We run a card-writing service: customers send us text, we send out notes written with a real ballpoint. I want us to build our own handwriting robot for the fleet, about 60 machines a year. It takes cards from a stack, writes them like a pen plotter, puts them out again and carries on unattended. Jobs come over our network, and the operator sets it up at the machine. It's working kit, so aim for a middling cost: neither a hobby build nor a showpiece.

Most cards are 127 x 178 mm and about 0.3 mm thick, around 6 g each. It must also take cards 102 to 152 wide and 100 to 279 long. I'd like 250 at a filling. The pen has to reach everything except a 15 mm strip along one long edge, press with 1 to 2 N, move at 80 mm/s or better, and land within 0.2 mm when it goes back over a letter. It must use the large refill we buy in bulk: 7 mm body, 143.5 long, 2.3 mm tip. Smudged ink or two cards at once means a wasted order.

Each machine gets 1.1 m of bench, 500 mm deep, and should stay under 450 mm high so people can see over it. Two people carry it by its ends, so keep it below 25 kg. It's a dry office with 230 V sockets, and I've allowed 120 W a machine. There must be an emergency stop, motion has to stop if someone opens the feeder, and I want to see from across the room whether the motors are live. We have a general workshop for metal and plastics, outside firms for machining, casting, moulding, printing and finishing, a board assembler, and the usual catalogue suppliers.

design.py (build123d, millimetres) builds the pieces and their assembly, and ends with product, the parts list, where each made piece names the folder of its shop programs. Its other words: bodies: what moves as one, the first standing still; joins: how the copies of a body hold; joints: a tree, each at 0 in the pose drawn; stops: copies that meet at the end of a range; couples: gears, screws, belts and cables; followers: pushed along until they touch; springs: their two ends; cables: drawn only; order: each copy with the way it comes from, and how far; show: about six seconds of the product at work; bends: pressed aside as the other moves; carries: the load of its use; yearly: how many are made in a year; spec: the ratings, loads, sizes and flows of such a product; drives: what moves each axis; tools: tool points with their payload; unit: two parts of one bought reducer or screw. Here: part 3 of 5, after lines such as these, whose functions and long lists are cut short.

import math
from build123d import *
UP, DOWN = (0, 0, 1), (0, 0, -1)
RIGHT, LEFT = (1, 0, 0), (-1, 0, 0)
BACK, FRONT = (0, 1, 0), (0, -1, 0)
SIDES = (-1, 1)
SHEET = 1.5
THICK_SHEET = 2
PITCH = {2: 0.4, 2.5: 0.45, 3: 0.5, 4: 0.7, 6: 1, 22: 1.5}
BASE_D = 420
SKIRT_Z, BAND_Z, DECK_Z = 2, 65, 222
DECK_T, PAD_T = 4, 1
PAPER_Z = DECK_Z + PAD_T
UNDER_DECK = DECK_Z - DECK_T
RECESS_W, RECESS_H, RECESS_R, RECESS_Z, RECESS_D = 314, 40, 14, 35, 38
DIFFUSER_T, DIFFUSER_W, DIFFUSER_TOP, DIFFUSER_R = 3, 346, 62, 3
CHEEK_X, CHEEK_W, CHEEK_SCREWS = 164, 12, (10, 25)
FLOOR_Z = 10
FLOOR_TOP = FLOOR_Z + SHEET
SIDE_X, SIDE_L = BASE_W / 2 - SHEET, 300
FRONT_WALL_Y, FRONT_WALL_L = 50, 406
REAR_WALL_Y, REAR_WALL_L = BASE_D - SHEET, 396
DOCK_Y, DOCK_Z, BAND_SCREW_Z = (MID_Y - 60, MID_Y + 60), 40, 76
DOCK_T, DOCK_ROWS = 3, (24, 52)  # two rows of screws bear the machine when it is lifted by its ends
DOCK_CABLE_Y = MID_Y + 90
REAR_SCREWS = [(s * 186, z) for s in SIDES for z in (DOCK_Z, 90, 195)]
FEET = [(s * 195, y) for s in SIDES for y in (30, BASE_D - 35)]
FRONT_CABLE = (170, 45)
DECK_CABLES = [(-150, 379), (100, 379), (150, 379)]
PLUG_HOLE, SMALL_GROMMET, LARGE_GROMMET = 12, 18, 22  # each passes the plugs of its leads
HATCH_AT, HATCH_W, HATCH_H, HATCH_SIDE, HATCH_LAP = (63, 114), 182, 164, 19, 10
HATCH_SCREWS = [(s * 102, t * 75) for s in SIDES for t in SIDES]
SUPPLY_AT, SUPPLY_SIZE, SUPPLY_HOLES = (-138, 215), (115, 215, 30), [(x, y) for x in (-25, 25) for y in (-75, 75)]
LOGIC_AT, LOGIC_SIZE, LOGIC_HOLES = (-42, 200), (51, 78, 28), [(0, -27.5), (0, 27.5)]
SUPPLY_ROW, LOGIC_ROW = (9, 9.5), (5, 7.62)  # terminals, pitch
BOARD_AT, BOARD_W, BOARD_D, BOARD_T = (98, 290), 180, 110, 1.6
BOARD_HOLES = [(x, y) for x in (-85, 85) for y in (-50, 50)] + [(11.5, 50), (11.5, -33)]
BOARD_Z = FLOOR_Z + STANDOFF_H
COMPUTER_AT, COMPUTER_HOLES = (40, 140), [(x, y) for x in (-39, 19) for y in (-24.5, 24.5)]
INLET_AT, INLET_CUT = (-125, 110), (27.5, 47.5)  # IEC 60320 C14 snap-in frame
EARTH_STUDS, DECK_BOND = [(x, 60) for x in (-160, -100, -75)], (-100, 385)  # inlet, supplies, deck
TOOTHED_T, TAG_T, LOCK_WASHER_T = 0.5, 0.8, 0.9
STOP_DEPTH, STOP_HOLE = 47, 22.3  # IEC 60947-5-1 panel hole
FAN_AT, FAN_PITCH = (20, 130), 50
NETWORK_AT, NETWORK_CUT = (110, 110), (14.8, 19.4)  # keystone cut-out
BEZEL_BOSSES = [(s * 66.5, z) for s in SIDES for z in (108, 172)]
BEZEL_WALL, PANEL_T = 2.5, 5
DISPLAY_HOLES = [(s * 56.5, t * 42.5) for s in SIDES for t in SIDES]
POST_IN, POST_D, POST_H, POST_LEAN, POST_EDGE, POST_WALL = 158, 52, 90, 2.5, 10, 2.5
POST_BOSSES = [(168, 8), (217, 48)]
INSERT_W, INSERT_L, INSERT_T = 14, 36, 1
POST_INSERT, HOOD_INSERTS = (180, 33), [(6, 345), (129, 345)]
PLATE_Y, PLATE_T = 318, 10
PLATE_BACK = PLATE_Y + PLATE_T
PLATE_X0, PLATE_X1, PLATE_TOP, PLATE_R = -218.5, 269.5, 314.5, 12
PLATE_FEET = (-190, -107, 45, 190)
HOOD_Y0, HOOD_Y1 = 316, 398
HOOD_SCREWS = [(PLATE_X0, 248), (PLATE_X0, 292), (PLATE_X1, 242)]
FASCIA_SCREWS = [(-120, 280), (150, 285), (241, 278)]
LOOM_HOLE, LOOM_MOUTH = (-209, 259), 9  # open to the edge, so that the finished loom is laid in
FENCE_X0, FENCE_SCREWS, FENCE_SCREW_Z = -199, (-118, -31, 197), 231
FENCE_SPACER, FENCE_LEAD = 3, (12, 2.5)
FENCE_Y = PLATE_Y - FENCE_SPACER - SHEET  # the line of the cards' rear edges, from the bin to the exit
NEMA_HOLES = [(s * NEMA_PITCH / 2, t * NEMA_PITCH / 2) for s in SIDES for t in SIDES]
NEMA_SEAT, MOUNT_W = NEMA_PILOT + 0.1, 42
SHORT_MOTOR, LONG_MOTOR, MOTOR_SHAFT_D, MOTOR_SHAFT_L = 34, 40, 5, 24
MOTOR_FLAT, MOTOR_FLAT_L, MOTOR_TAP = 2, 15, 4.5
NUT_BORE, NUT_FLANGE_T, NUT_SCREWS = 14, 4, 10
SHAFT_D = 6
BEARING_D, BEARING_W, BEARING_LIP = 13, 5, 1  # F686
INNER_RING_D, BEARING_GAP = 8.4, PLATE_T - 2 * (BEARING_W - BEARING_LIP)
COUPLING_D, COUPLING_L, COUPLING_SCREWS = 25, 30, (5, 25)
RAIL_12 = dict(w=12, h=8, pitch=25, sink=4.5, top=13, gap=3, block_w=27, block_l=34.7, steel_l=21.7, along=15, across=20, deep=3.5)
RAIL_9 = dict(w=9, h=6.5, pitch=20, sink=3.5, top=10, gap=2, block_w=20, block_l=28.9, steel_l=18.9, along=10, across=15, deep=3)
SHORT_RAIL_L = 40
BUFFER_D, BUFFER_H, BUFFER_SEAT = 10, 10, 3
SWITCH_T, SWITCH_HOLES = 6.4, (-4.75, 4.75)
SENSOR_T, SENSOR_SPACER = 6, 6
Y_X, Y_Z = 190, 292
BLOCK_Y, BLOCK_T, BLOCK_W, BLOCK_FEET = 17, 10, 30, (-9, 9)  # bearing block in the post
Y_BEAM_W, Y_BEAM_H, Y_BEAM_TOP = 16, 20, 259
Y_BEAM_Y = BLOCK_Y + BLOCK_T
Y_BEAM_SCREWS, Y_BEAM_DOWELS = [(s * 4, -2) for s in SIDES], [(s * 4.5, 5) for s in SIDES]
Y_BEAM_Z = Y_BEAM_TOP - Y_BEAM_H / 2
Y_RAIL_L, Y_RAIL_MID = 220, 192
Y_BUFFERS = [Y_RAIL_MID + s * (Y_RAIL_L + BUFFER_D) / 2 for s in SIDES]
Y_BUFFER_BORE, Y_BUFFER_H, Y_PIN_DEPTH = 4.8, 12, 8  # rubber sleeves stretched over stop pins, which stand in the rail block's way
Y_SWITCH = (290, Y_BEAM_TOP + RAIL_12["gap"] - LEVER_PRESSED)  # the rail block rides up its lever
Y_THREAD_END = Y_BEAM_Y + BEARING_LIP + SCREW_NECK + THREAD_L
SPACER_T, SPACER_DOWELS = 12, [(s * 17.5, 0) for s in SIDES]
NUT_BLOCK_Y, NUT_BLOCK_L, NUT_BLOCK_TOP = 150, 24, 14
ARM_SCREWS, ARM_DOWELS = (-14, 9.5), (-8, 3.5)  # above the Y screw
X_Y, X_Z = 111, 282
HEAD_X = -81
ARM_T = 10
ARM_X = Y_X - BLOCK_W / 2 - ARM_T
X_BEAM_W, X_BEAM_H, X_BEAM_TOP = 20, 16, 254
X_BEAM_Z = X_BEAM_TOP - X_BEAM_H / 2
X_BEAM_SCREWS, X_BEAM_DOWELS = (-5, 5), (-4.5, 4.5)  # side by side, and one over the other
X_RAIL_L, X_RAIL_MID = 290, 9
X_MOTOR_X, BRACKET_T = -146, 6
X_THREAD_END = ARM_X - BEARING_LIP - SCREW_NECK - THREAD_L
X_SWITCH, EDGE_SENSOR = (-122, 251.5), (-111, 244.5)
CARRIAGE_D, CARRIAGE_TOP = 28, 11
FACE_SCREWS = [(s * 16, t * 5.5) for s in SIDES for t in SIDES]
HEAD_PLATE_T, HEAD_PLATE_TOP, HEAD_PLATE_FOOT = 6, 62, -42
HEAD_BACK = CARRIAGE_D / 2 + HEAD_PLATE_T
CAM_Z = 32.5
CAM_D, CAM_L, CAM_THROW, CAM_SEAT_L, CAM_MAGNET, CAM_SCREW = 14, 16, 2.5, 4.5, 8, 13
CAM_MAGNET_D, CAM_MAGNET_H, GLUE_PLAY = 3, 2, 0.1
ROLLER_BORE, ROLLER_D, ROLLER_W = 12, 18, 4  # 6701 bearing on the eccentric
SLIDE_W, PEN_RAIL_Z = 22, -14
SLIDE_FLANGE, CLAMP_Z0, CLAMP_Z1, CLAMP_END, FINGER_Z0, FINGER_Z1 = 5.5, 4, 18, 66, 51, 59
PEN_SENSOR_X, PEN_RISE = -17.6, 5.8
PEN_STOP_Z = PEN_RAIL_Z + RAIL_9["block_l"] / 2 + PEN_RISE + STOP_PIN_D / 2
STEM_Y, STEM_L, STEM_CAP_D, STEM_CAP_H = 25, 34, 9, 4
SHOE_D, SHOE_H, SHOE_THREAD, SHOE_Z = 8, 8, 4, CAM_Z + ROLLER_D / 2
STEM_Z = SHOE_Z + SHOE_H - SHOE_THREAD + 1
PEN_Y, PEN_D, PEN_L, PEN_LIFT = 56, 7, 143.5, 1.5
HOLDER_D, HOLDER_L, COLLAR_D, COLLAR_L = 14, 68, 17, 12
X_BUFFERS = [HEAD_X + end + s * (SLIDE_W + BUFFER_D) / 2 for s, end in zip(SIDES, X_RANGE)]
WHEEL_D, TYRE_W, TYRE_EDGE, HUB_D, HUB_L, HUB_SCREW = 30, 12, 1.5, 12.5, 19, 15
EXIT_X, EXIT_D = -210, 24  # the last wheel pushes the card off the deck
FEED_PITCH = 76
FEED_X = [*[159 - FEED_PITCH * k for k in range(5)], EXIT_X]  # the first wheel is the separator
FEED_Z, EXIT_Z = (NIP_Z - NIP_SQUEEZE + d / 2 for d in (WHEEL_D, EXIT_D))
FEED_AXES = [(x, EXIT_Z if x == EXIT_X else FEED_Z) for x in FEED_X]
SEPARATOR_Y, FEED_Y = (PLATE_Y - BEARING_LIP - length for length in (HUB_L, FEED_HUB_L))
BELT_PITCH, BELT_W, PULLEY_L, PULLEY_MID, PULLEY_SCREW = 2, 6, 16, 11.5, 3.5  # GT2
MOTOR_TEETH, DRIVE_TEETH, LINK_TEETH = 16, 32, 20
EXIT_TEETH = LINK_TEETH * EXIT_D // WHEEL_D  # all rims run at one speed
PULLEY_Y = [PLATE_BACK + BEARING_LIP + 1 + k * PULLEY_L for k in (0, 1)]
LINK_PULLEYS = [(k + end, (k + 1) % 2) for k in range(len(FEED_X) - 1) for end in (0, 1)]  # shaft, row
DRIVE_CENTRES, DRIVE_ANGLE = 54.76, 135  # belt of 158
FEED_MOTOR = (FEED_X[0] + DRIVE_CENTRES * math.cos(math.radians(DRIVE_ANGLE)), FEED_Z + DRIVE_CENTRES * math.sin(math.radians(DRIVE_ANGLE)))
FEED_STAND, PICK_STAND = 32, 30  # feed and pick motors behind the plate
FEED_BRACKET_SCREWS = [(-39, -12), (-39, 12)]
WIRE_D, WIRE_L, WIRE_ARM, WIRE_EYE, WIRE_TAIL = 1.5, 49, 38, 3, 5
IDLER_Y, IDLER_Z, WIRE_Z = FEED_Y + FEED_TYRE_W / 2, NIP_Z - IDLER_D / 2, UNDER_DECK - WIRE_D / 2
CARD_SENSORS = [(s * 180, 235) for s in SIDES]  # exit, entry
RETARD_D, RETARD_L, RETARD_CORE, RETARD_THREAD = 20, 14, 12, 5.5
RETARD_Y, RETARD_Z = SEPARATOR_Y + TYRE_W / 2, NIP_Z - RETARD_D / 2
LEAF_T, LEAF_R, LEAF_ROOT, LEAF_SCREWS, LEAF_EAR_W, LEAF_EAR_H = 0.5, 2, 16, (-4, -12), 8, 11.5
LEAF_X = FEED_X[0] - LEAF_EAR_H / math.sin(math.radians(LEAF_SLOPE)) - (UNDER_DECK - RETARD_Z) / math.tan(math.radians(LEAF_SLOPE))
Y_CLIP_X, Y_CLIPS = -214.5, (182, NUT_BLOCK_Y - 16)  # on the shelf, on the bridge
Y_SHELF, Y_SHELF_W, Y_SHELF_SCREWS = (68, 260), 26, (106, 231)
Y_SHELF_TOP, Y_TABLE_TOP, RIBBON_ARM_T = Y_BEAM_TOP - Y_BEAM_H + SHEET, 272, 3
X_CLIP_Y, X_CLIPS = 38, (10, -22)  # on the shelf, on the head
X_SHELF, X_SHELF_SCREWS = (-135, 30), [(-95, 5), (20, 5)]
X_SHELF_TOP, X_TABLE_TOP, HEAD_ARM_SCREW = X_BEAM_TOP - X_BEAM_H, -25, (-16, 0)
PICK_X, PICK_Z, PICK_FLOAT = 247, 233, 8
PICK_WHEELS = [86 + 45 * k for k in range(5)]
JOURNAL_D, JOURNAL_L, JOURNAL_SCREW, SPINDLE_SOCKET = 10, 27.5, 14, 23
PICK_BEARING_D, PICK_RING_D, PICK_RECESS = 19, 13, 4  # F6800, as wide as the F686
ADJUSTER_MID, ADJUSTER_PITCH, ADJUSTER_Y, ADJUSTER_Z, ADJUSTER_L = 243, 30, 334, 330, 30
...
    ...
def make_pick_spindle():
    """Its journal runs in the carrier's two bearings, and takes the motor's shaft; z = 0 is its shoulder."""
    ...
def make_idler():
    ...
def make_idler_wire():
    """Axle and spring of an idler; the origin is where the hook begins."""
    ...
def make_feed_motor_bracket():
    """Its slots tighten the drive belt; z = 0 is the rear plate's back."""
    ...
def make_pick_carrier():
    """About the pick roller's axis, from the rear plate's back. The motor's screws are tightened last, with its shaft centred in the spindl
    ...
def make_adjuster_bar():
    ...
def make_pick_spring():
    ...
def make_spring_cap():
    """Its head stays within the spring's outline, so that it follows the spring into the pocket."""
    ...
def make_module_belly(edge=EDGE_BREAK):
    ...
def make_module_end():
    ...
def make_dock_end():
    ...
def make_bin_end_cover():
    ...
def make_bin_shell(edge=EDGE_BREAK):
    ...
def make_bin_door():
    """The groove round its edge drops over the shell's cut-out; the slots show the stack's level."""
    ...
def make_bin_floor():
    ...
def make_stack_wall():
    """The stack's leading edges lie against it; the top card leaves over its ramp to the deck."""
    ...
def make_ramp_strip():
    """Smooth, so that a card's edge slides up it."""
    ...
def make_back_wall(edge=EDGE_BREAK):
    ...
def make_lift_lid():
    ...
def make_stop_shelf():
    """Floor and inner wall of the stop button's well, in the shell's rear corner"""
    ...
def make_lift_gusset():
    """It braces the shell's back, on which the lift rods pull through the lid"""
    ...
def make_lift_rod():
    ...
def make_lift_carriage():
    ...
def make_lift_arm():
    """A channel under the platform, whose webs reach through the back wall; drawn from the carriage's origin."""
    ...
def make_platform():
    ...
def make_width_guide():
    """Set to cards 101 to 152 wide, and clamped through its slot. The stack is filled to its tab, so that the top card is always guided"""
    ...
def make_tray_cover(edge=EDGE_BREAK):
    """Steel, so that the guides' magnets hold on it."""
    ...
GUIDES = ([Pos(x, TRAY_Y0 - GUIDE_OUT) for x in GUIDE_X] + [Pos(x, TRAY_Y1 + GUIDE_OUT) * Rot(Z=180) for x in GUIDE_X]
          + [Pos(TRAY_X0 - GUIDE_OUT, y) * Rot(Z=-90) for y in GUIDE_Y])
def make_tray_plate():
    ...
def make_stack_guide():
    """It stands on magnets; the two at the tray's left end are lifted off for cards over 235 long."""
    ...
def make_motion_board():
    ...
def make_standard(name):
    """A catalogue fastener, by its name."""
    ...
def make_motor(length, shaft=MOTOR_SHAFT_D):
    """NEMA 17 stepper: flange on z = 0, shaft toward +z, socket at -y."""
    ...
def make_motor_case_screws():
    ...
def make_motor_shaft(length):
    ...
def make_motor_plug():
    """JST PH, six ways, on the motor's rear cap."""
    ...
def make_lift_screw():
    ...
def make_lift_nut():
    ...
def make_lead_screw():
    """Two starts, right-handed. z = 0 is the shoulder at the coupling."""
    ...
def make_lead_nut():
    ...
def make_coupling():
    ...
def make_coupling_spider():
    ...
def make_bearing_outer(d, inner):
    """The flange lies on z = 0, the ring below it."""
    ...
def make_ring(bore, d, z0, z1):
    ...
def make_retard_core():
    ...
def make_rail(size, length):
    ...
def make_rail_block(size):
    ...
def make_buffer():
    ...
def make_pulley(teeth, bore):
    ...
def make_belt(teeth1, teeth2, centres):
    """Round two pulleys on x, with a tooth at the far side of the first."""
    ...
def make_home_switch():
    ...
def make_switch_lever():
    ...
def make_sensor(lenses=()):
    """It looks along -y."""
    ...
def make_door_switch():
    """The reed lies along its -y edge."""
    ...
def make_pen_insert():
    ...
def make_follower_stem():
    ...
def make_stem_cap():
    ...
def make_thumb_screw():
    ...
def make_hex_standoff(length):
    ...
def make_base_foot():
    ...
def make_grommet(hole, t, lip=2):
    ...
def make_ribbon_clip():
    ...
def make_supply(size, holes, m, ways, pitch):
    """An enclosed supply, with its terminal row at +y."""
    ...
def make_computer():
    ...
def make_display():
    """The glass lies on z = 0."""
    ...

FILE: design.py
def make_mains_inlet():
    w, h = INLET_CUT
    with BuildPart() as inlet:
        block(-15.5, 15.5, -25.75, 25.75, 0, 3)
        block(0.1 - w / 2, w / 2 - 0.1, 0.1 - h / 2, h / 2 - 0.1, -24, 0)
        snap_barbs(w)
        with BuildSketch(Plane.XY.offset(3)) as mouth:
            span(-12, 12, -21.5, -5.5)
            chamfer(mouth.vertices().group_by(Axis.Y)[-1], 4)
        extrude(amount=-16, mode=Mode.SUBTRACT)
        for x, y in ((-7, -15), (0, -11), (7, -15)):
            block(x - 1, x + 1, y - 2, y + 2, -32, 0)
        block(-11, 11, -3.5, 4, 3, 4)  # fuse drawer
        block(-10, 10, 8, 21, 3, 6)  # rocker
    return inlet.part


def snap_barbs(width):
    """Two barbs that catch behind the sheet."""
    with BuildSketch(Plane.XZ) as barbs:
        Polygon((-width / 2 - 0.5, -SHEET), (0.2 - width / 2, -8), (width / 2 - 0.2, -8), (width / 2 + 0.5, -SHEET), align=None)
    extrude(barbs.sketch, 3, both=True)


def make_network_socket():
    w, h = NETWORK_CUT
    with BuildPart() as socket:
        block(-9, 9, -11.5, 11.5, 0, 2)
        block(0.1 - w / 2, w / 2 - 0.1, 0.1 - h / 2, h / 2 - 0.1, -28, 0)
        snap_barbs(w)
        block(-6, 6, -4, 4.5, -12, 2, Mode.SUBTRACT)
    return socket.part


def make_stop_button():
    with BuildPart() as button:
        turned((0, -20), (20, -20), (20, -12), (22, -12), (22, 0), (29.5, 0), (29.5, 11), (20, 11), (20, 20), (40, 24), (40, 33), (28, 38), (0, 39))
    return button.part


def make_stop_contacts():
    with BuildPart() as contacts:
        block(-19, 19, -5, 5, -STOP_DEPTH, -14)
        rod(20, -20, -14, Mode.SUBTRACT)
    return contacts.part


def make_fan():
    with BuildPart() as fan:
        with BuildSketch():
            RectangleRounded(60, 60, 4)
            circles([(0, 0)], 57)
            circles(FAN_HOLES, 4.3)
        extrude(amount=25)
        rod(31, 0, 23)
        with Locations((0, 0, 1.5)), PolarLocations(22, 3):
            Box(15, 3, 3)
        with Locations((0, 0, 14)), PolarLocations(20, 7):
            Box(14, 1, 18, rotation=(35, 0, 0))
    return fan.part


def make_light_strip():
    with BuildPart() as strip:
        block(-150, 150, -5, 5, 0, 0.6)
        with Locations((0, 0, 1.3)), GridLocations(16.5, 0, 18, 1):
            Box(5, 5, 1.4)
    return strip.part


def make_earth_tag():
    with BuildPart() as tag:
        with BuildSketch():
            Circle(4.5)
            span(-2, 2, 0, 14)
            circles([(0, 0)], 4.3)
        extrude(amount=TAG_T)
    return tag.part


def make_card():
    with BuildPart() as card:
        block(0, CARD_L, -CARD_W, 0, 0, CARD_T)
    return card.part


# ---------------------------------------------------------------- places

HEAD, BIN, TRAY = Pos(HEAD_X, X_Y, X_Z), Pos(MODULE_X, MODULE_Y), Pos(-MODULE_X, MODULE_Y)
MODULES = (TRAY, BIN)
LIFT = BIN * Pos(0, LIFT_Y, LIFT_Z)
Y_XS = [s * Y_X for s in SIDES]
OUTWARD = dict(zip(SIDES, (LEFT, RIGHT)))
X_MOTOR = at((X_MOTOR_X, X_Y, X_Z), RIGHT, FRONT)
PEN_MOTOR = HEAD * at((0, CARRIAGE_D / 2, CAM_Z), BACK, UP)
BELT_MOTOR = at((FEED_MOTOR[0], PLATE_BACK + FEED_STAND, FEED_MOTOR[1]), FRONT)
BELT_SHAFT = BELT_MOTOR * Rot(Z=180 / MOTOR_TEETH)
MOTOR_PULLEY = BELT_SHAFT * Pos(0, 0, PLATE_BACK + FEED_STAND - PULLEY_Y[0] - 2 * PULLEY_MID)
PICK_MOTOR = at((PICK_X, PLATE_BACK + PICK_STAND, PICK_Z), FRONT, LEFT)
SHORT_MOTORS = [X_MOTOR, PEN_MOTOR, BELT_MOTOR, PICK_MOTOR]
Y_MOTORS = [at((x, PLATE_BACK + SPACER_T, Y_Z), FRONT) for x in Y_XS]
LIFT_MOTOR = BIN * at((0, LIFT_Y, BIN_FLOOR_Z), UP, FRONT)
Y_RAILS = [at((x, Y_RAIL_MID, Y_BEAM_TOP), UP, BACK) for x in Y_XS]
X_RAIL = Pos(X_RAIL_MID, X_Y, X_BEAM_TOP)
WIDE_BLOCKS = [at((x, NUT_BLOCK_Y, Y_BEAM_TOP), UP, BACK) for x in Y_XS] + [Pos(HEAD_X, X_Y, X_BEAM_TOP)]

SHORT_RAILS = [HEAD * at((0, HEAD_BACK, PEN_RAIL_Z), BACK, UP), at((ADJUSTER_MID, PLATE_BACK, PICK_RAIL_Z), BACK, UP)]
SMALL_BLOCKS = [SHORT_RAILS[0], SHORT_RAILS[1] * Pos(PICK_BLOCK_Z - PICK_RAIL_Z)]
LEAD_NUTS = [at((x, NUT_BLOCK_Y - NUT_BLOCK_L / 2, Y_Z), FRONT, UP) for x in Y_XS] + [HEAD * at((MOUNT_W / 2, 0, 0), RIGHT)]
COUPLINGS = [at((x, Y_THREAD_END, Y_Z), BACK, LEFT) for x in Y_XS] + [at((X_THREAD_END, X_Y, X_Z), LEFT, FRONT)]
# Bearings sit in pairs, one from each face of a 10 mm plate: left Y, right Y, X, then the six feed shafts.
BEARING_SEATS = ([at((x, BLOCK_Y, Y_Z), FRONT) for x in Y_XS] + [at((ARM_X + ARM_T, X_Y, X_Z), RIGHT)]
                 + [at((x, PLATE_Y, z), FRONT) for x, z in FEED_AXES])
BEARINGS = [place * turn for place in BEARING_SEATS for turn in (Pos(), at((0, 0, -PLATE_T), DOWN))]
Y_STOPS = [Pos(x, y, Y_BEAM_TOP) for x in Y_XS for y in Y_BUFFERS]
BUFFERS = [at((x, X_Y + X_BEAM_W / 2, X_BEAM_Z), BACK) for x in X_BUFFERS]
SWITCHES = ([at((s * (Y_X + (Y_BEAM_W + SWITCH_T) / 2) - SWITCH_T / 2, *Y_SWITCH), RIGHT) for s in SIDES]
            + [at((X_SWITCH[0], X_Y - X_BEAM_W / 2, X_SWITCH[1]), FRONT), at((ADJUSTER_MID, PLATE_BACK + BAR_D, BAR_Z + BAR_H / 2), BACK)])
SENSORS = [*[at((x, PLATE_Y - SENSOR_SPACER, z), FRONT) for x, z in CARD_SENSORS], at((STACK_SENSOR[0], PLATE_BACK, STACK_SENSOR[1]), BACK, DOWN),
           at((EDGE_SENSOR[0], X_Y - X_BEAM_W / 2, EDGE_SENSOR[1]), FRONT), BIN * at((*LIFT_SENSOR, BIN_FLOOR_TOP), UP, FRONT)]
CAM_SENSOR = HEAD * at((PEN_SENSOR_X, HEAD_BACK + SENSOR_SPACER, CAM_Z), BACK, DOWN)
CAM_SHAFT = PEN_MOTOR * Rot(Z=180)
CAM = CAM_SHAFT * Pos(0, CAM_THROW, HEAD_PLATE_T + 1)
REED = BIN * Pos(*REED_AT, BIN_FLOOR_TOP + SENSOR_SPACER)
SPACED = [*SENSORS[:2], CAM_SENSOR, *[REED * Pos(*hole) for hole in REED_HOLES]]
STOP_BUTTON = BIN * Pos(*STOP_AT, WELL_Z)
WHEELS = [at((x, FEED_Y if k else SEPARATOR_Y, z), BACK, LEFT) for k, (x, z) in enumerate(FEED_AXES)]
RETARD = at((FEED_X[0], RETARD_Y, RETARD_Z), BACK)
DRIVE_PULLEY = at((FEED_X[0], PULLEY_Y[0], FEED_Z), BACK, LEFT)
PULLEYS = [at((FEED_X[k], PULLEY_Y[row], FEED_Z), BACK, LEFT) for k, row in LINK_PULLEYS[:-1]]
EXIT_PULLEY = at((EXIT_X, PULLEY_Y[1], EXIT_Z), BACK, LEFT) * Rot(Z=-80)
EXIT_RUN = Vector(EXIT_X - FEED_X[-2], 0, EXIT_Z - FEED_Z)
BEAM_FACE = Pos(-Y_X - Y_BEAM_W / 2, 0, Y_BEAM_Z)
RIBBON_ARM = Pos(-Y_X - BLOCK_W / 2, NUT_BLOCK_Y, Y_Z)
CLIPS = [*[at((Y_CLIP_X, y, z), UP, FRONT) for y, z in zip(Y_CLIPS, (Y_SHELF_TOP, Y_TABLE_TOP))],
         Pos(X_CLIPS[0], X_Y + X_CLIP_Y, X_SHELF_TOP), HEAD * Pos(X_CLIPS[1], X_CLIP_Y, X_TABLE_TOP)]
SPINDLE = at((PICK_X, PLATE_BACK, PICK_Z), BACK)
PICK_BEARINGS = [SPINDLE * at((0, 0, BEARING_LIP), DOWN), SPINDLE * Pos(0, 0, PICK_STAND - PICK_RECESS)]
HOLDER = HEAD * Pos(0, PEN_Y, CLAMP_Z1)
DOCK_FIXINGS, BAND_FIXINGS = ([at((s * SIDE_X, y, z), OUTWARD[s]) for s in SIDES for y in DOCK_Y for z in rows] for rows in (DOCK_ROWS, [BAND_SCREW_Z]))
BEHIND_SHEET = at((0, 0, -SHEET), DOWN)


def rear(point):
    """On the rear wall's outer face."""
    return at((point[0], REAR_WALL_Y, point[1]), BACK, LEFT)


def hatch(point):
    """On the service panel's outer face."""
    return rear(point) * Pos(0, 0, SHEET)


EARTH_TAGS = [*[at((x, REAR_WALL_Y - SHEET, z), FRONT) for x, z in EARTH_STUDS], at((*DECK_BOND, UNDER_DECK), DOWN)]


def on(places, points, z=0, way=UP):
    return [place * at((u, v, z), way) for place in places for u, v in points]


def level(points, z, way=UP):
    return on([Pos()], points, z, way)


def facing(points, y, way):
    return [at((x, y, z), way) for x, z in points]


def rail_screws(places, size, length):
    return on(places, [(u, 0) for u in rail_holes(size, length)], size["h"] - size["sink"])


def set_screws(places, radius, z):
    return [place * at((0, radius, z), BACK) for place in places]


def flush(places, length=16):
    """Dowels, driven in until their ends lie at these places."""
    return on(places, [(0, 0)], -length)


# Catalogue parts: what each is, and its places, with z toward the side that it is put in from.
# Set screws, and the screws of motors, rails, nuts, arms, idlers and retard roller, get medium thread lock; the adjuster screws have a nylon patch.
STANDARD = {
    "Chassis rivet": ("RIVET 4x3", level(RIVETS, FLOOR_Z, DOWN)),
    "Foot nut": ("CLINCH M4", level(FEET, FLOOR_TOP)),
    "Deck nut": ("CLINCH M4", level(DECK_SCREWS, UNDER_DECK - SHEET, DOWN)),
    "Dock nut": ("CLINCH M4", [p * BEHIND_SHEET for p in DOCK_FIXINGS]),
    "Band nut": ("CLINCH M4", [p * BEHIND_SHEET for p in BAND_FIXINGS + [rear(q) for q in REAR_SCREWS]]),
    "Earth nut": ("CLINCH M4", [rear(stud) for stud in EARTH_STUDS]),
    "Panel nut": ("CLINCH M4", on([rear(HATCH_AT)], HATCH_SCREWS, -SHEET, DOWN)),
    "Lid nut": ("CLINCH M4", [BIN * p for p in facing(LID_SCREWS, MODULE_D / 2 - SHEET - THICK_SHEET, FRONT)]),
    "Platform nut": ("CLINCH M4", on([BIN], [(SIDE_GUIDE_X, SIDE_GUIDE_NUT)], PLATFORM_Z - THICK_SHEET, DOWN)),
    "Board standoff": ("STANDOFF M3x8", level(around(BOARD_AT, BOARD_HOLES), FLOOR_Z)),
    "Computer standoff": ("STANDOFF M2.5x8", level(around(COMPUTER_AT, COMPUTER_HOLES), FLOOR_Z)),
    "Board screw": ("ISO7380 M3x6", level(around(BOARD_AT, BOARD_HOLES), BOARD_Z + BOARD_T)),
    "Computer screw": ("ISO7380 M2.5x6", level(around(COMPUTER_AT, COMPUTER_HOLES), BOARD_Z + BOARD_T)),
    "Foot screw": ("ISO7380 M4x8", level(FEET, FLOOR_Z - 3, DOWN)),
    "Supply washer": ("ISO7089 M4", level(around(SUPPLY_AT, SUPPLY_HOLES), FLOOR_Z, DOWN)),
    "Supply screw": ("ISO7380 M4x6", level(around(SUPPLY_AT, SUPPLY_HOLES), FLOOR_Z - 0.8, DOWN)),
    "Logic supply washer": ("ISO7089 M3", level(around(LOGIC_AT, LOGIC_HOLES), FLOOR_Z, DOWN)),
    "Logic supply screw": ("ISO7380 M3x4", level(around(LOGIC_AT, LOGIC_HOLES), FLOOR_Z - 0.5, DOWN)),
    "Earth screw": ("ISO7380 M4x6", on(EARTH_TAGS, [(0, 0)], TOOTHED_T + TAG_T + LOCK_WASHER_T)),
    "Fan screw": ("ISO7380 M4x30", on([hatch(FAN_AT)], FAN_HOLES)),
    "Fan nut": ("ISO4032 M4", on([hatch(FAN_AT)], FAN_HOLES, -SHEET - 25, DOWN)),
    "Panel screw": ("ISO7380 M4x6", on([hatch(HATCH_AT)], HATCH_SCREWS)),
    "Band screw": ("ISO7380 M4x8", on(BAND_FIXINGS + [rear(q) for q in REAR_SCREWS], [(0, 0)], SHEET)),
    "Dock washer": ("ISO7089 M4", on(DOCK_FIXINGS, [(0, 0)], SHEET + DOCK_T)),
    "Dock screw": ("ISO7380 M4x10", on(DOCK_FIXINGS, [(0, 0)], SHEET + DOCK_T + 0.8)),
    "Deck screw": ("ISO10642 M4x10", level(DECK_SCREWS, DECK_Z - 0.12)),
    "Cheek screw": ("TAPPING 2.9x13", level([(s * CHEEK_X, y) for s in SIDES for y in CHEEK_SCREWS], FLOOR_Z, DOWN)),
    "Post cover screw": ("TAPPING 2.9x13", level([(s * x, y) for s in SIDES for x, y in POST_BOSSES], UNDER_DECK, DOWN)),
    "Bezel screw": ("TAPPING 2.9x9.5", facing(BEZEL_BOSSES, FRONT_WALL_Y + SHEET, BACK)),
    "Display screw": ("TAPPING 2.9x6.5", on([SCREEN.location], DISPLAY_HOLES, -BEZEL_WALL - PANEL_T - BOARD_T, DOWN)),
    "Rear plate screw": ("ISO4762 M4x12", level([(x, PLATE_Y + PLATE_T / 2) for x in PLATE_FEET], UNDER_DECK, DOWN)),
    "Post block screw": ("ISO4762 M4x12", level([(x + u, BLOCK_Y + BLOCK_T / 2) for x in Y_XS for u in BLOCK_FEET], UNDER_DECK, DOWN)),
    "Y beam screw": ("ISO4762 M4x20", [p for y, way in ((PLATE_BACK, BACK), (BLOCK_Y, FRONT)) for x in Y_XS for p in facing(around((x, Y_BEAM_Z), Y_BEAM_SCREWS), y, way)]),
    "Y beam dowel": ("ISO2338 3x16", flush([p for y, way in ((PLATE_BACK, BACK), (BLOCK_Y, FRONT)) for x in Y_XS for p in facing(around((x, Y_BEAM_Z), Y_BEAM_DOWELS), y, way)])),
    "Spacer dowel": ("ISO2338 3x16", flush(on(Y_MOTORS, SPACER_DOWELS, SPACER_T + PLATE_T))),
    "X beam dowel": ("ISO2338 3x16", flush([at((s * (ARM_X + ARM_T), X_Y, X_BEAM_Z + v), OUTWARD[s]) for s in SIDES for v in X_BEAM_DOWELS])),
    "Arm dowel": ("ISO2338 3x16", flush([at((s * ARM_X, NUT_BLOCK_Y, Y_Z + z), OUTWARD[-s]) for s in SIDES for z in ARM_DOWELS])),
    "X beam screw": ("ISO4762 M4x20", [at((s * (ARM_X + ARM_T), X_Y + v, X_BEAM_Z), OUTWARD[s]) for s in SIDES for v in X_BEAM_SCREWS]),
    "Bracket screw": ("ISO4762 M3x20", level([(X_MOTOR_X + BRACKET_T / 2, X_Y + v) for v in X_BEAM_SCREWS], X_BEAM_TOP - X_BEAM_H + 3.5, DOWN)),
    "Arm screw": ("ISO4762 M4x16", [at((s * ARM_X, NUT_BLOCK_Y, Y_Z + z), OUTWARD[-s]) for s in SIDES for z in ARM_SCREWS]),
    "Y rail screw": ("ISO4762 M3x8", rail_screws(Y_RAILS, RAIL_12, Y_RAIL_L)),
    "X rail screw": ("ISO4762 M3x8", rail_screws([X_RAIL], RAIL_12, X_RAIL_L)),
    "Short rail screw": ("ISO4762 M3x8", rail_screws(SHORT_RAILS, RAIL_9, SHORT_RAIL_L)),
    "Buffer screw": ("ISO4762 M3x8", on(BUFFERS, [(0, 0)], BUFFER_SEAT)),
    "Y stop pin": ("ISO2338 5x20", on(Y_STOPS, [(0, 0)], -Y_PIN_DEPTH)),
    "Nut block screw": ("ISO4762 M3x30", on(WIDE_BLOCKS[:2], block_holes(RAIL_12), RAIL_12["top"] + 27)),
    "Carriage screw": ("ISO4762 M3x25", on(WIDE_BLOCKS[2:], block_holes(RAIL_12), RAIL_12["top"] + 22)),
    "Pen slide screw": ("ISO4762 M3x8", on(SMALL_BLOCKS[:1], block_holes(RAIL_9), RAIL_9["top"] + SLIDE_FLANGE)),
    "Pick carrier screw": ("ISO4762 M3x20", on(SMALL_BLOCKS[1:], block_holes(RAIL_9), PICK_STAND - 2.5)),
    "Nut flange screw": ("ISO4762 M3x10", on(LEAD_NUTS, [(s * NUT_SCREWS, 0) for s in SIDES], NUT_FLANGE_T)),
    "Y motor screw": ("ISO4762 M3x20", on(Y_MOTORS, NEMA_HOLES, SPACER_T + 4)),
    "Motor screw": ("ISO4762 M3x10", on([X_MOTOR, PEN_MOTOR], NEMA_HOLES, BRACKET_T)),
    "Pick motor screw": ("ISO4762 M3x20", on([PICK_MOTOR], NEMA_HOLES, PICK_MOTOR_GRIP)),
    "Feed motor screw": ("ISO7380 M3x6", on([BELT_MOTOR], NEMA_HOLES, THICK_SHEET)),
    "Feed bracket screw": ("ISO7380 M4x10", facing(around(FEED_MOTOR, FEED_BRACKET_SCREWS), PLATE_BACK + THICK_SHEET, BACK)),
    "Head screw": ("ISO4762 M3x8", [HEAD * p for s, way in zip(SIDES, (FRONT, BACK)) for p in facing(FACE_SCREWS, s * (CARRIAGE_D / 2 + 3), way)]),
    "Switch screw": ("ISO4762 M2x10", on(SWITCHES[:1], [(u, 0) for u in SWITCH_HOLES], 0, DOWN) + on(SWITCHES[1:], [(u, 0) for u in SWITCH_HOLES], SWITCH_T)),
    "Long sensor screw": ("ISO7380 M3x16", on(SPACED, [(0, 0)], SENSOR_T)),
    "Sensor screw": ("ISO7380 M3x10", on(SENSORS[2:], [(0, 0)], SENSOR_T)),
    "Bearing lock nut": ("ISO7040 M6", on(BEARING_SEATS[:3], [(0, 0)], BEARING_LIP)),
    "Coupling set screw": ("ISO4026 M4x8", set_screws(COUPLINGS, SHAFT_D / 2 + 8, COUPLING_SCREWS[0]) + set_screws(COUPLINGS, MOTOR_FLAT + 8, COUPLING_SCREWS[1])),
    "Cam set screw": ("ISO4026 M3x6", set_screws([CAM], MOTOR_FLAT - CAM_THROW + 6, CAM_SCREW)),
    "Cam magnet": ("MAGNET 3x2", [CAM * at((0, CAM_D / 2 - CAM_MAGNET_H, CAM_MAGNET), BACK)]),
    "Pen set screw": ("ISO4026 M3x5", set_screws([HOLDER], (PEN_D - 0.1) / 2 + 5, COLLAR_L / 2)),
    "Spindle set screw": ("ISO4026 M3x4", set_screws([SPINDLE], MOTOR_FLAT + 4, JOURNAL_SCREW)),
    "Wheel set screw": ("ISO4026 M3x3", set_screws(WHEELS[:1], SHAFT_D / 2 + 3, HUB_SCREW)),
    "Pulley set screw": ("ISO4026 M3x4", set_screws(PULLEYS + [EXIT_PULLEY, DRIVE_PULLEY], SHAFT_D / 2 + 4, PULLEY_SCREW) + set_screws([MOTOR_PULLEY], MOTOR_FLAT + 4, PULLEY_SCREW)),
    "Stem lock nut": ("ISO4032 M3", [HEAD * Pos(0, STEM_Y, FINGER_Z1)]),
    "Idler washer": ("ISO7089 M3", level(WIRE_SCREWS, UNDER_DECK - WIRE_D, DOWN)),
    "Idler screw": ("ISO7380 M3x5", level(WIRE_SCREWS, UNDER_DECK - WIRE_D - 0.5, DOWN)),
    "Leaf screw": ("ISO7380 M3x4", level(LEAF_HOLES, UNDER_DECK - LEAF_T, DOWN)),
    "Retard screw": ("ISO7380 M3x5", [RETARD * at((0, 0, s * (RETARD_L / 2 + LEAF_T)), way) for s, way in zip(SIDES, (DOWN, UP))]),
    "Fascia screw": ("ISO7380 M3x6", facing(FASCIA_SCREWS, PLATE_Y - SHEET, FRONT)),
    "Fence screw": ("ISO7380 M3x10", facing([(x, FENCE_SCREW_Z) for x in FENCE_SCREWS], FENCE_Y, FRONT)),
    "Hood screw": ("ISO7380 M3x6", [at((x, PLATE_Y + PLATE_T / 2, z), RIGHT if x > 0 else LEFT) * Pos(0, 0, SHEET) for x, z in HOOD_SCREWS]),
    "Adjuster bar screw": ("ISO4762 M3x16", facing([(ADJUSTER_MID + u, BAR_Z + BAR_H / 2) for u in BAR_SCREWS], PLATE_BACK + BAR_D - 3.5, BACK)),
    "Adjuster screw": ("ISO4762 M3x30", level([(x, ADJUSTER_Y) for x in ADJUSTERS], ADJUSTER_Z)),
    "Stop pin": ("ISO2338 5x16", facing([STOP_PIN], PLATE_Y + 1, BACK)),
    "Pen stop pin": ("ISO2338 5x14", [HEAD * at((0, CARRIAGE_D / 2 + 0.5, PEN_STOP_Z), BACK)]),
    "Y shelf screw": ("ISO7380 M3x5", [BEAM_FACE * at((-SHEET, y, 0), LEFT) for y in Y_SHELF_SCREWS]),
    "X shelf screw": ("ISO7380 M3x6", level(around((0, X_Y), X_SHELF_SCREWS), X_SHELF_TOP - SHEET, DOWN)),
    "Bridge ribbon screw": ("ISO7380 M4x8", [RIBBON_ARM * at((-RIBBON_ARM_T, 0, z), LEFT) for z in ARM_SCREWS]),
    "Head ribbon screw": ("ISO7380 M3x8", [HEAD * p for p in facing([HEAD_ARM_SCREW], HEAD_BACK + RIBBON_ARM_T, BACK)]),
    "Module foot": ("FOOT 20x6", on(MODULES, MODULE_FEET, BELLY_Z)),
    "Belly screw": ("ISO7380 M4x8", on(MODULES, MODULE_POSTS, BELLY_Z, DOWN)),
    "Bin screw": ("ISO7380 M4x10", on([BIN], MODULE_POSTS, BIN_FLOOR_TOP)),
    "Back wall screw": ("ISO7380 M3x6", on([BIN], BACK_WALL_SCREWS, BIN_FLOOR_TOP + SHEET)),
    "Lift motor screw": ("ISO7380 M3x6", on([LIFT_MOTOR], NEMA_HOLES, BIN_FLOOR_T)),
    "Lift nut screw": ("ISO4762 M3x8", on([LIFT], LIFT_NUT_HOLES, LIFT_H - LIFT_NUT_SINK + 3.5)),
    "Lift arm screw, thread lock": ("ISO7380 M4x8", [LIFT * at((s * (LIFT_W / 2 + LIFT_ARM_T), y, z), OUTWARD[s]) for s in SIDES for y, z in LIFT_ARM_SCREWS]),
    "Lift rod screw": ("ISO7380 M4x10", [p for z, way in ((BIN_FLOOR_Z, DOWN), (LID_Z + THICK_SHEET, UP)) for p in on([BIN], [(s * ROD_X, LIFT_Y) for s in SIDES], z, way)]),
    "Lift bumper": ("FOOT 8x4", on([BIN], [(LIFT_PAD_X, LIFT_Y)], BIN_FLOOR_TOP, DOWN) + on([BIN], [(LIFT_PAD_X, LIFT_Y)], LID_Z)),
    "Lid screw": ("ISO7380 M4x8", [BIN * p for p in facing(LID_SCREWS, MODULE_D / 2, BACK)]),
    "Door magnet": ("MAGNET 10x3", [BIN * p for p in facing([DOOR_MAGNET], SHEET + DOOR_PLAY + DOOR_LINING - DOOR_MAGNET_H - MODULE_D / 2, BACK)]),
    "Tray screw": ("ISO10642 M4x25", on([TRAY], MODULE_POSTS, COVER_TOP + TRAY_SPACER + TRAY_T - 0.12)),
    "Guide magnet": ("MAGNET 12x4", on([TRAY * guide for guide in GUIDES], MAGNETS, COVER_TOP)),
}


def standard(name):
    catalogue, places = STANDARD[name]
    return copies(places, make_standard(catalogue))


def copies(places, piece):
    return [place * piece for place in places]


if __name__ == "__main__":
    assembly = Compound(children=[
        Pos(0, 0, FLOOR_Z) * make_chassis_floor(),  # Chassis floor-1
        *copies(WALLS[:2], make_side_wall()),  # Side wall
        WALLS[2] * make_front_wall(),  # Front wall-1
        WALLS[3] * make_rear_wall(),  # Rear wall-1
        at((0, BASE_D, 0), FRONT) * make_service_panel(),  # Service panel-1
        Location() * make_plinth(),  # Plinth-1
        Location() * make_band(),  # Band cover-1
        Location() * make_bezel(),  # Bezel-1
        SCREEN.offset(-BEZEL_WALL).location * make_display(),  # Touch display-1
        Pos(0, 0, FLOOR_TOP) * make_diffuser(),  # Diffuser-1
        *copies(level([(s * CHEEK_X, 0) for s in SIDES], FLOOR_TOP + DIFFUSER_T), make_recess_cheek()),  # Recess cheek
        at((0, FRONT_WALL_Y, RECESS_Z), FRONT) * make_light_strip(),  # Light strip-1
        *copies(level(FEET, FLOOR_Z), make_base_foot()),  # Base foot
        Pos(0, 0, UNDER_DECK) * make_deck(),  # Deck-1
        Pos(0, 0, DECK_Z) * make_writing_pad(),  # Writing pad-1
        Pos(0, 0, DECK_Z) * make_left_post_cover(),  # Left post cover-1
        Pos(0, 0, DECK_Z) * make_right_post_cover(),  # Right post cover-1
        *copies(level([(s * POST_INSERT[0], POST_INSERT[1]) for s in SIDES], DECK_Z + POST_H - INSERT_T / 2)
                + level(HOOD_INSERTS, PLATE_TOP + SHEET), make_blue_insert()),  # Blue insert
        Pos(*SUPPLY_AT, FLOOR_TOP) * make_supply(SUPPLY_SIZE, SUPPLY_HOLES, 4, *SUPPLY_ROW),  # Power supply-1
        Pos(*LOGIC_AT, FLOOR_TOP) * make_supply(LOGIC_SIZE, LOGIC_HOLES, 3, *LOGIC_ROW),  # Logic supply-1
        Pos(*BOARD_AT, BOARD_Z) * make_motion_board(),  # Motion board-1
        Pos(*COMPUTER_AT, BOARD_Z) * make_computer(),  # Computer-1
        rear(INLET_AT) * make_mains_inlet(),  # Mains inlet-1
        *copies(EARTH_TAGS, make_ring(4.3, 8, 0, TOOTHED_T)),  # Toothed washer
        *copies(on(EARTH_TAGS, [(0, 0)], TOOTHED_T), make_earth_tag()),  # Earth tag
        *copies(on(EARTH_TAGS, [(0, 0)], TOOTHED_T + TAG_T), make_ring(4.1, 7.6, 0, LOCK_WASHER_T)),  # Lock washer
        hatch(NETWORK_AT) * make_network_socket(),  # Network socket-1
        STOP_BUTTON * make_stop_button(),  # Stop button-1
        STOP_BUTTON * at((0, 0, -THICK_SHEET), DOWN) * make_ring(22, 29, 0, 6),  # Stop button nut-1
        STOP_BUTTON * make_stop_contacts(),  # Stop button contacts-1
        hatch(FAN_AT) * BEHIND_SHEET * make_fan(),  # Fan-1
        *copies([at((SIDE_X, DOCK_CABLE_Y, DOCK_Z), LEFT), *facing([FRONT_CABLE], FRONT_WALL_Y, BACK)], make_grommet(SMALL_GROMMET, SHEET)),  # Wall grommet
        *copies(level(DECK_CABLES, UNDER_DECK), make_grommet(LARGE_GROMMET, DECK_T)),  # Deck grommet
        at((LOOM_HOLE[0], PLATE_BACK, LOOM_HOLE[1]), FRONT) * make_grommet(PLUG_HOLE, PLATE_T, 0.5),  # Loom grommet-1
        BEAM_FACE * make_y_ribbon_shelf(),  # Y ribbon shelf-1
        Pos(0, X_Y, X_SHELF_TOP) * make_x_ribbon_shelf(),  # X ribbon shelf-1
        RIBBON_ARM * make_bridge_ribbon_arm(),  # Bridge ribbon arm-1
        HEAD * Pos(0, HEAD_BACK) * make_head_ribbon_arm(),  # Head ribbon arm-1
        *copies(CLIPS, make_ribbon_clip()),  # Ribbon clip
        *copies(on([BIN], [LIFT_LEAD_HOLE, REED_LEAD_HOLE], BIN_FLOOR_Z), make_grommet(SMALL_GROMMET, BIN_FLOOR_T, 0.5)),  # Bin grommet
        Pos(0, PLATE_Y) * make_rear_plate(),  # Rear plate-1
        at((0, PLATE_Y, 0), FRONT) * make_fascia(),  # Fascia-1
        Pos(0, FENCE_Y) * make_card_fence(),  # Card fence-1
        *copies(facing([(x, FENCE_SCREW_Z) for x in FENCE_SCREWS], PLATE_Y, FRONT), make_ring(3.2, 6, 0, FENCE_SPACER)),  # Fence spacer

        Pos(0, HOOD_Y0) * make_hood(),  # Hood-1
        at((0, HOOD_Y1, 0), FRONT) * make_hood_back(),  # Hood back-1
        *copies(SHORT_MOTORS, make_motor(SHORT_MOTOR)),  # Stepper motor
        *copies([X_MOTOR * Rot(Z=180), CAM_SHAFT, BELT_SHAFT, PICK_MOTOR], make_motor_shaft(SHORT_MOTOR)),  # Stepper shaft
        *copies(on(SHORT_MOTORS, [(0, 0)], -SHORT_MOTOR), make_motor_case_screws()),  # Stepper case screws
        *copies(Y_MOTORS, make_motor(LONG_MOTOR)),  # Y stepper motor
        *copies(Y_MOTORS, make_motor_shaft(LONG_MOTOR)),  # Y stepper shaft
        LIFT_MOTOR * make_motor(LONG_MOTOR, 8),  # Lift motor-1
        LIFT_MOTOR * make_lift_screw(),  # Lift lead screw-1
        LIFT * Pos(0, 0, LIFT_H - LIFT_NUT_SINK) * make_lift_nut(),  # Lift nut-1
        *copies(on(SHORT_MOTORS, [(0, 0)], -SHORT_MOTOR) + on(Y_MOTORS + [LIFT_MOTOR], [(0, 0)], -LONG_MOTOR), make_motor_plug()),  # Motor plug
        *copies(Y_MOTORS, make_motor_spacer()),  # Motor spacer
        *copies(COUPLINGS, make_coupling()),  # Coupling
        *copies(COUPLINGS, make_coupling_spider()),  # Coupling spider
        *copies(on(COUPLINGS, [(0, 0)], 0, DOWN), make_lead_screw()),  # Lead screw
        *copies(LEAD_NUTS, make_lead_nut()),  # Lead nut
        *copies(BEARINGS, make_bearing_outer(BEARING_D, INNER_RING_D)),  # Bearing outer ring
        *copies(BEARINGS, make_ring(SHAFT_D, INNER_RING_D, BEARING_LIP - BEARING_W, BEARING_LIP)),  # Bearing inner ring
        *copies(on(BEARING_SEATS[:3], [(0, 0)], -(PLATE_T + BEARING_GAP) / 2), make_bearing_spacer()),  # Bearing spacer
        *copies([Pos(x, BLOCK_Y, Y_Z) for x in Y_XS], make_post_block()),  # Post block
        *copies([Pos(x, Y_BEAM_Y, Y_BEAM_Z) for x in Y_XS], make_y_beam()),  # Y beam
        *copies(Y_RAILS, make_rail(RAIL_12, Y_RAIL_L)),  # Y rail
        *copies(WIDE_BLOCKS[:2], make_rail_block(RAIL_12)),  # Y rail block
        *copies([Pos(x, NUT_BLOCK_Y, Y_Z) for x in Y_XS], make_nut_block()),  # Nut housing
        *copies(BUFFERS, make_buffer()),  # Buffer
        *copies(Y_STOPS, make_ring(Y_BUFFER_BORE, BUFFER_D, 0, Y_BUFFER_H)),  # Y buffer
        *copies(SWITCHES, make_home_switch()),  # Home switch
        *copies(SWITCHES, make_switch_lever()),  # Home switch lever
        *copies(SENSORS, make_sensor(lenses=(-2, 2))),  # Optical sensor
        CAM_SENSOR * make_sensor(),  # Cam sensor-1
        REED * make_door_switch(),  # Door switch-1
        *copies(SPACED, make_ring(3.2, 6, -SENSOR_SPACER, 0)),  # Sensor spacer
        Pos(-ARM_X - ARM_T, X_Y, X_Z) * make_left_arm(),  # Left arm-1
        Pos(ARM_X, X_Y, X_Z) * make_right_arm(),  # Right arm-1
        Pos(0, X_Y, X_BEAM_Z) * make_x_beam(),  # X beam-1
        X_RAIL * make_rail(RAIL_12, X_RAIL_L),  # X rail-1
        WIDE_BLOCKS[2] * make_rail_block(RAIL_12),  # X rail block-1
        Pos(X_MOTOR_X, X_Y, X_Z) * make_motor_bracket(),  # Motor bracket-1
        HEAD * make_carriage(),  # Carriage-1
        HEAD * Pos(0, -CARRIAGE_D / 2) * make_head_cover(),  # Head cover-1
        HEAD * Pos(0, HEAD_BACK) * make_head_plate(),  # Head plate-1
        *copies(SHORT_RAILS, make_rail(RAIL_9, SHORT_RAIL_L)),  # Short rail
        *copies(SMALL_BLOCKS, make_rail_block(RAIL_9)),  # Short rail block
        HEAD * make_pen_slide(),  # Pen slide-1
        CAM * make_pen_cam(),  # Pen cam-1
        CAM * Pos(0, 0, CAM_SEAT_L - ROLLER_W) * make_ring(ROLLER_BORE, CAM_D + 0.4, 0, ROLLER_W),  # Cam bearing inner ring-1
        CAM * Pos(0, 0, CAM_SEAT_L - ROLLER_W) * make_ring(CAM_D + 0.5, ROLLER_D, 0, ROLLER_W),  # Cam bearing outer ring-1
        HEAD * Pos(0, STEM_Y, SHOE_Z) * make_follower_shoe(),  # Follower shoe-1
        HEAD * Pos(0, STEM_Y, STEM_Z) * make_follower_stem(),  # Follower stem-1
        HEAD * Pos(0, STEM_Y, STEM_Z + STEM_L - STEM_CAP_H) * make_stem_cap(),  # Stem cap-1
        HOLDER * make_pen_holder(),  # Pen holder-1
        HEAD * Pos(0, PEN_Y, PAPER_Z + PEN_LIFT - X_Z) * make_pen_insert(),  # Pen insert-1
        *copies([HEAD * at((-(HOLDER_D - 0.05) / 2 - 8, PEN_Y, (CLAMP_Z0 + CLAMP_Z1) / 2), LEFT),
                 BIN * Pos(SIDE_GUIDE_X, SIDE_GUIDE_NUT, PLATFORM_Z + THICK_SHEET)], make_thumb_screw()),  # Thumb screw
        WHEELS[0] * make_wheel_hub(),  # Wheel hub-1
        *copies(WHEELS[1:], make_feed_hub()),  # Feed hub
        *copies(on(WHEELS[:1] + [at((PICK_X, y, PICK_Z), BACK) for y in PICK_WHEELS], [(0, 0)], TYRE_W / 2), make_tyre()),  # Tyre
        *copies(WHEELS[1:-1], make_feed_tyre()),  # Feed tyre
        WHEELS[-1] * make_exit_tyre(),  # Exit tyre-1
        Pos(LEAF_X, RETARD_Y, UNDER_DECK) * make_retard_leaf(),  # Retard leaf-1
        RETARD * make_retard_core(),  # Retard core-1
        RETARD * make_ring(RETARD_CORE + 0.1, RETARD_D, 0.3 - RETARD_L / 2, RETARD_L / 2 - 0.3),  # Retard roller-1
        WHEELS[0] * make_separator_shaft(),  # Separator shaft-1
        *copies(WHEELS[1:], make_feed_shaft()),  # Feed shaft
        *copies(facing(FEED_AXES, PLATE_BACK + BEARING_LIP, BACK), make_ring(6.1, 8, 0, 1)),  # Shim ring
        DRIVE_PULLEY * make_pulley(DRIVE_TEETH, SHAFT_D),  # Drive pulley-1
        *copies(PULLEYS, make_pulley(LINK_TEETH, SHAFT_D)),  # Link pulley
        EXIT_PULLEY * make_pulley(EXIT_TEETH, SHAFT_D),  # Exit pulley-1
        EXIT_PULLEY * make_ring(6.2, 10, -PULLEY_L, 0),  # Exit spacer-1
        MOTOR_PULLEY * make_pulley(MOTOR_TEETH, MOTOR_SHAFT_D),  # Motor pulley-1
        at((FEED_X[0], PULLEY_Y[0] + PULLEY_MID, FEED_Z), FRONT) * Rot(Z=DRIVE_ANGLE) * make_belt(DRIVE_TEETH, MOTOR_TEETH, DRIVE_CENTRES),  # Drive belt-1
        *copies([at((FEED_X[k], PULLEY_Y[row] + PULLEY_MID, FEED_Z), FRONT, LEFT) for k, row in LINK_PULLEYS[:-2:2]], make_belt(LINK_TEETH, LINK_TEETH, FEED_PITCH)),  # Link belt
        at((FEED_X[-2], PULLEY_Y[1] + PULLEY_MID, FEED_Z), FRONT, tuple(EXIT_RUN)) * make_belt(LINK_TEETH, EXIT_TEETH, EXIT_RUN.length),  # Exit belt-1
        at((FEED_MOTOR[0], PLATE_BACK, FEED_MOTOR[1]), BACK) * make_feed_motor_bracket(),  # Feed motor bracket-1
        *copies(facing([(x, IDLER_Z) for x in IDLER_X], IDLER_Y, BACK), make_idler()),  # Idler
        *copies(level([(x, IDLER_Y - WIRE_ARM) for x in IDLER_X], WIRE_Z), make_idler_wire()),  # Idler wire
        Pos(PICK_X, PLATE_BACK, PICK_Z) * make_pick_carrier(),  # Pick carrier-1
        *copies(PICK_BEARINGS, make_bearing_outer(PICK_BEARING_D, PICK_RING_D)),  # Pick bearing outer ring
        *copies(PICK_BEARINGS, make_ring(JOURNAL_D, PICK_RING_D, BEARING_LIP - BEARING_W, BEARING_LIP)),  # Pick bearing inner ring
        SPINDLE * make_pick_spindle(),  # Pick spindle-1
        Pos(ADJUSTER_MID, PLATE_BACK, BAR_Z) * make_adjuster_bar(),  # Adjuster bar-1
        *copies(level([(x, ADJUSTER_Y) for x in ADJUSTERS], SPRING_Z), make_pick_spring()),  # Pick spring
        *copies(level([(x, ADJUSTER_Y) for x in ADJUSTERS], SPRING_Z + SPRING_L), make_spring_cap()),  # Spring cap
        *copies(MODULES, make_module_belly()),  # Module belly
        *copies([module * Pos(s * (MODULE_W - SHEET) / 2) for s, module in zip(SIDES, MODULES)], make_module_end()),  # Module end
        *copies([module * Pos(-s * (MODULE_W - DOCK_T) / 2) for s, module in zip(SIDES, MODULES)], make_dock_end()),  # Dock end
        *copies(on([BIN], MODULE_POSTS, BELLY_Z + SHEET), make_hex_standoff(BIN_POST_L)),  # Bin standoff
        BIN * make_bin_shell(),  # Bin shell-1
        BIN * Pos(MODULE_W / 2) * make_bin_end_cover(),  # Bin end cover-1
        BIN * Pos(0, -MODULE_D / 2) * make_bin_door(),  # Bin door-1
        BIN * Pos(0, 0, BIN_FLOOR_Z) * make_bin_floor(),  # Bin floor-1
        BIN * make_stack_wall(),  # Stack wall-1
        BIN * at((STACK_X, BACK_WALL_Y - SHEET - RAMP_W / 2, RAMP_Z), (1, 0, 1), (-1, 0, 1)) * make_ramp_strip(),  # Ramp strip-1
        BIN * make_back_wall(),  # Back wall-1
        BIN * make_lift_lid(),  # Lift lid-1
        BIN * make_stop_shelf(),  # Stop shelf-1
        BIN * Pos(GUSSET_X) * make_lift_gusset(),  # Lift gusset-1
        *copies(on([BIN], [(s * ROD_X, LIFT_Y) for s in SIDES], BIN_FLOOR_TOP), make_lift_rod()),  # Lift rod
        *copies([LIFT * Pos(s * ROD_X, 0, z) for z in (0, LIFT_H - BUSH_L) for s in SIDES], make_ring(ROD_D + 0.03, BUSH_D + 0.03, 0, BUSH_L)),  # Lift bush
        LIFT * make_lift_carriage(),  # Lift carriage-1
        LIFT * make_lift_arm(),  # Lift arm-1
        BIN * Pos(0, 0, PLATFORM_Z) * make_platform(),  # Platform-1
        BIN * Pos(SIDE_GUIDE_X, BACK_WALL_Y - CARD_W - 2 * CARD_PLAY, PLATFORM_Z) * make_width_guide(),  # Width guide-1
        BIN * Pos(STACK_X + 1.5, BACK_WALL_Y - CARD_PLAY, PLATFORM_Z) * make_card(),  # Card-1
        *copies(on([TRAY], MODULE_POSTS, BELLY_Z + SHEET), make_hex_standoff(TRAY_POST_L)),  # Tray standoff
        TRAY * make_tray_cover(),  # Tray cover-1
        *copies(on([TRAY], MODULE_POSTS, COVER_TOP), make_ring(4.3, 10, 0, TRAY_SPACER)),  # Tray spacer
        TRAY * Pos(0, 0, COVER_TOP + TRAY_SPACER) * make_tray_plate(),  # Tray plate-1
        *copies([TRAY * guide * Pos(0, 0, COVER_TOP + MAGNET_H) for guide in GUIDES], make_stack_guide()),  # Stack guide
        *standard("Chassis rivet"),  # Chassis rivet
        *standard("Foot nut"),  # Foot nut
        *standard("Deck nut"),  # Deck nut
        *standard("Dock nut"),  # Dock nut
        *standard("Band nut"),  # Band nut
        *standard("Earth nut"),  # Earth nut
        *standard("Panel nut"),  # Panel nut
        *standard("Lid nut"),  # Lid nut
        *standard("Platform nut"),  # Platform nut
        *standard("Board standoff"),  # Board standoff
        *standard("Computer standoff"),  # Computer standoff
        *standard("Board screw"),  # Board screw
        *standard("Computer screw"),  # Computer screw
        *standard("Foot screw"),  # Foot screw
        *standard("Supply washer"),  # Supply washer
        *standard("Supply screw"),  # Supply screw
        *standard("Logic supply washer"),  # Logic supply washer
        *standard("Logic supply screw"),  # Logic supply screw
        *standard("Earth screw"),  # Earth screw
        *standard("Fan screw"),  # Fan screw
        *standard("Fan nut"),  # Fan nut
        *standard("Panel screw"),  # Panel screw
        *standard("Band screw"),  # Band screw
        *standard("Dock washer"),  # Dock washer
        *standard("Dock screw"),  # Dock screw
        *standard("Deck screw"),  # Deck screw
        *standard("Cheek screw"),  # Cheek screw
        *standard("Post cover screw"),  # Post cover screw
        *standard("Bezel screw"),  # Bezel screw
        *standard("Display screw"),  # Display screw
        *standard("Rear plate screw"),  # Rear plate screw
        *standard("Post block screw"),  # Post block screw
        *standard("Y beam screw"),  # Y beam screw
        *standard("Y beam dowel"),  # Y beam dowel
        *standard("Spacer dowel"),  # Spacer dowel
        *standard("X beam dowel"),  # X beam dowel
        *standard("Arm dowel"),  # Arm dowel
        *standard("X beam screw"),  # X beam screw
        *standard("Bracket screw"),  # Bracket screw
        *standard("Arm screw"),  # Arm screw
        *standard("Y rail screw"),  # Y rail screw
        *standard("X rail screw"),  # X rail screw
        *standard("Short rail screw"),  # Short rail screw
        *standard("Buffer screw"),  # Buffer screw
        *standard("Y stop pin"),  # Y stop pin
        *standard("Nut block screw"),  # Nut block screw
        *standard("Carriage screw"),  # Carriage screw
        *standard("Pen slide screw"),  # Pen slide screw
        *standard("Pick carrier screw"),  # Pick carrier screw
        *standard("Nut flange screw"),  # Nut flange screw
        *standard("Y motor screw"),  # Y motor screw
        *standard("Motor screw"),  # Motor screw
        *standard("Pick motor screw"),  # Pick motor screw
        *standard("Feed motor screw"),  # Feed motor screw
        *standard("Feed bracket screw"),  # Feed bracket screw
        *standard("Head screw"),  # Head screw
        *standard("Switch screw"),  # Switch screw
        *standard("Long sensor screw"),  # Long sensor screw
        *standard("Sensor screw"),  # Sensor screw
        *standard("Bearing lock nut"),  # Bearing lock nut
        *standard("Coupling set screw"),  # Coupling set screw
        *standard("Cam set screw"),  # Cam set screw
        *standard("Cam magnet"),  # Cam magnet
        *standard("Pen set screw"),  # Pen set screw
        *standard("Spindle set screw"),  # Spindle set screw
        *standard("Wheel set screw"),  # Wheel set screw
        *standard("Pulley set screw"),  # Pulley set screw
        *standard("Stem lock nut"),  # Stem lock nut
        *standard("Idler washer"),  # Idler washer
        *standard("Idler screw"),  # Idler screw
        *standard("Leaf screw"),  # Leaf screw
        *standard("Retard screw"),  # Retard screw
        *standard("Fascia screw"),  # Fascia screw
        *standard("Fence screw"),  # Fence screw
        *standard("Hood screw"),  # Hood screw
        *standard("Adjuster bar screw"),  # Adjuster bar screw
        *standard("Adjuster screw"),  # Adjuster screw
        *standard("Stop pin"),  # Stop pin
        *standard("Pen stop pin"),  # Pen stop pin
        *standard("Y shelf screw"),  # Y shelf screw
        *standard("X shelf screw"),  # X shelf screw
        *standard("Bridge ribbon screw"),  # Bridge ribbon screw
        *standard("Head ribbon screw"),  # Head ribbon screw
        *standard("Module foot"),  # Module foot
        *standard("Belly screw"),  # Belly screw
        *standard("Bin screw"),  # Bin screw
        *standard("Back wall screw"),  # Back wall screw
        *standard("Lift motor screw"),  # Lift motor screw
        *standard("Lift nut screw"),  # Lift nut screw
        *standard("Lift arm screw, thread lock"),  # Lift arm screw, thread lock
        *standard("Lift rod screw"),  # Lift rod screw
        *standard("Lift bumper"),  # Lift bumper
        *standard("Lid screw"),  # Lid screw
        *standard("Door magnet"),  # Door magnet
        *standard("Tray screw"),  # Tray screw
        *standard("Guide magnet"),  # Guide magnet
    ])


# ---------------------------------------------------------------- product

def some(name, *numbers):
    return [f"{name}-{k}" for k in numbers]


def first(*names):
    return [f"{name}-1" for name in names]


def every(*names):
    return [copy for name in names for copy in some(name, *range(1, len(STANDARD[name][1]) + 1))]


def made(name, material, finish, **more):
    return {name: {"folder": name.lower().replace(" ", "_"), "material": material, "finish": finish, **more}}


def bought(name, what, material, finish, grams, threads=(), **more):
    return {name: {"bought": what, "material": material, "finish": finish, "grams": grams, **({"threads": list(threads)} if threads else {}), **more}}


def thread(d, start, end, male=False):
    return {"male": male, "d": d, "pitch": PITCH[d], "from": start, "to": end}


def tapped(d, points, z0, z1):
    return [thread(d, (u, v, z0), (u, v, z1)) for u, v in points]


def put(names, way=UP, travel=60, path=None):
    return {"put": [names] if isinstance(names, str) else names, **({"path": path} if path else {"from": way, "travel": travel})}


def group(name, steps, way=UP, travel=60, path=None):
    return [{"group": name, "steps": steps}, put(f"@{name}", way, travel, path)]


def fit(name, *numbers, travel=40):
    """The steps that put these copies of a catalogue part in (all, if none are named), each along its own axis."""
    ways = {}
    for k, place in enumerate(STANDARD[name][1], 1):
        if k in numbers or not numbers:
            ways.setdefault(tuple(round(v, 6) + 0 for v in place.z_axis.direction), []).append(f"{name}-{k}")
    return [put(names, way, travel) for way, names in ways.items()]


def fit_bearing(k, way=None, travel=10):
    """From the side of its flange, unless another is named."""
    return put([f"Bearing outer ring-{k}", f"Bearing inner ring-{k}"], way or tuple(round(v) for v in BEARINGS[k - 1].z_axis.direction), travel)


def fit_bearings(pair):
    """Both bearings of a lead screw, counted from 1, with the spacer between them."""
    near, far = fit_bearing(2 * pair - 1), fit_bearing(2 * pair)
    return [near, put(f"Bearing spacer-{pair}", far["from"], 10), far]
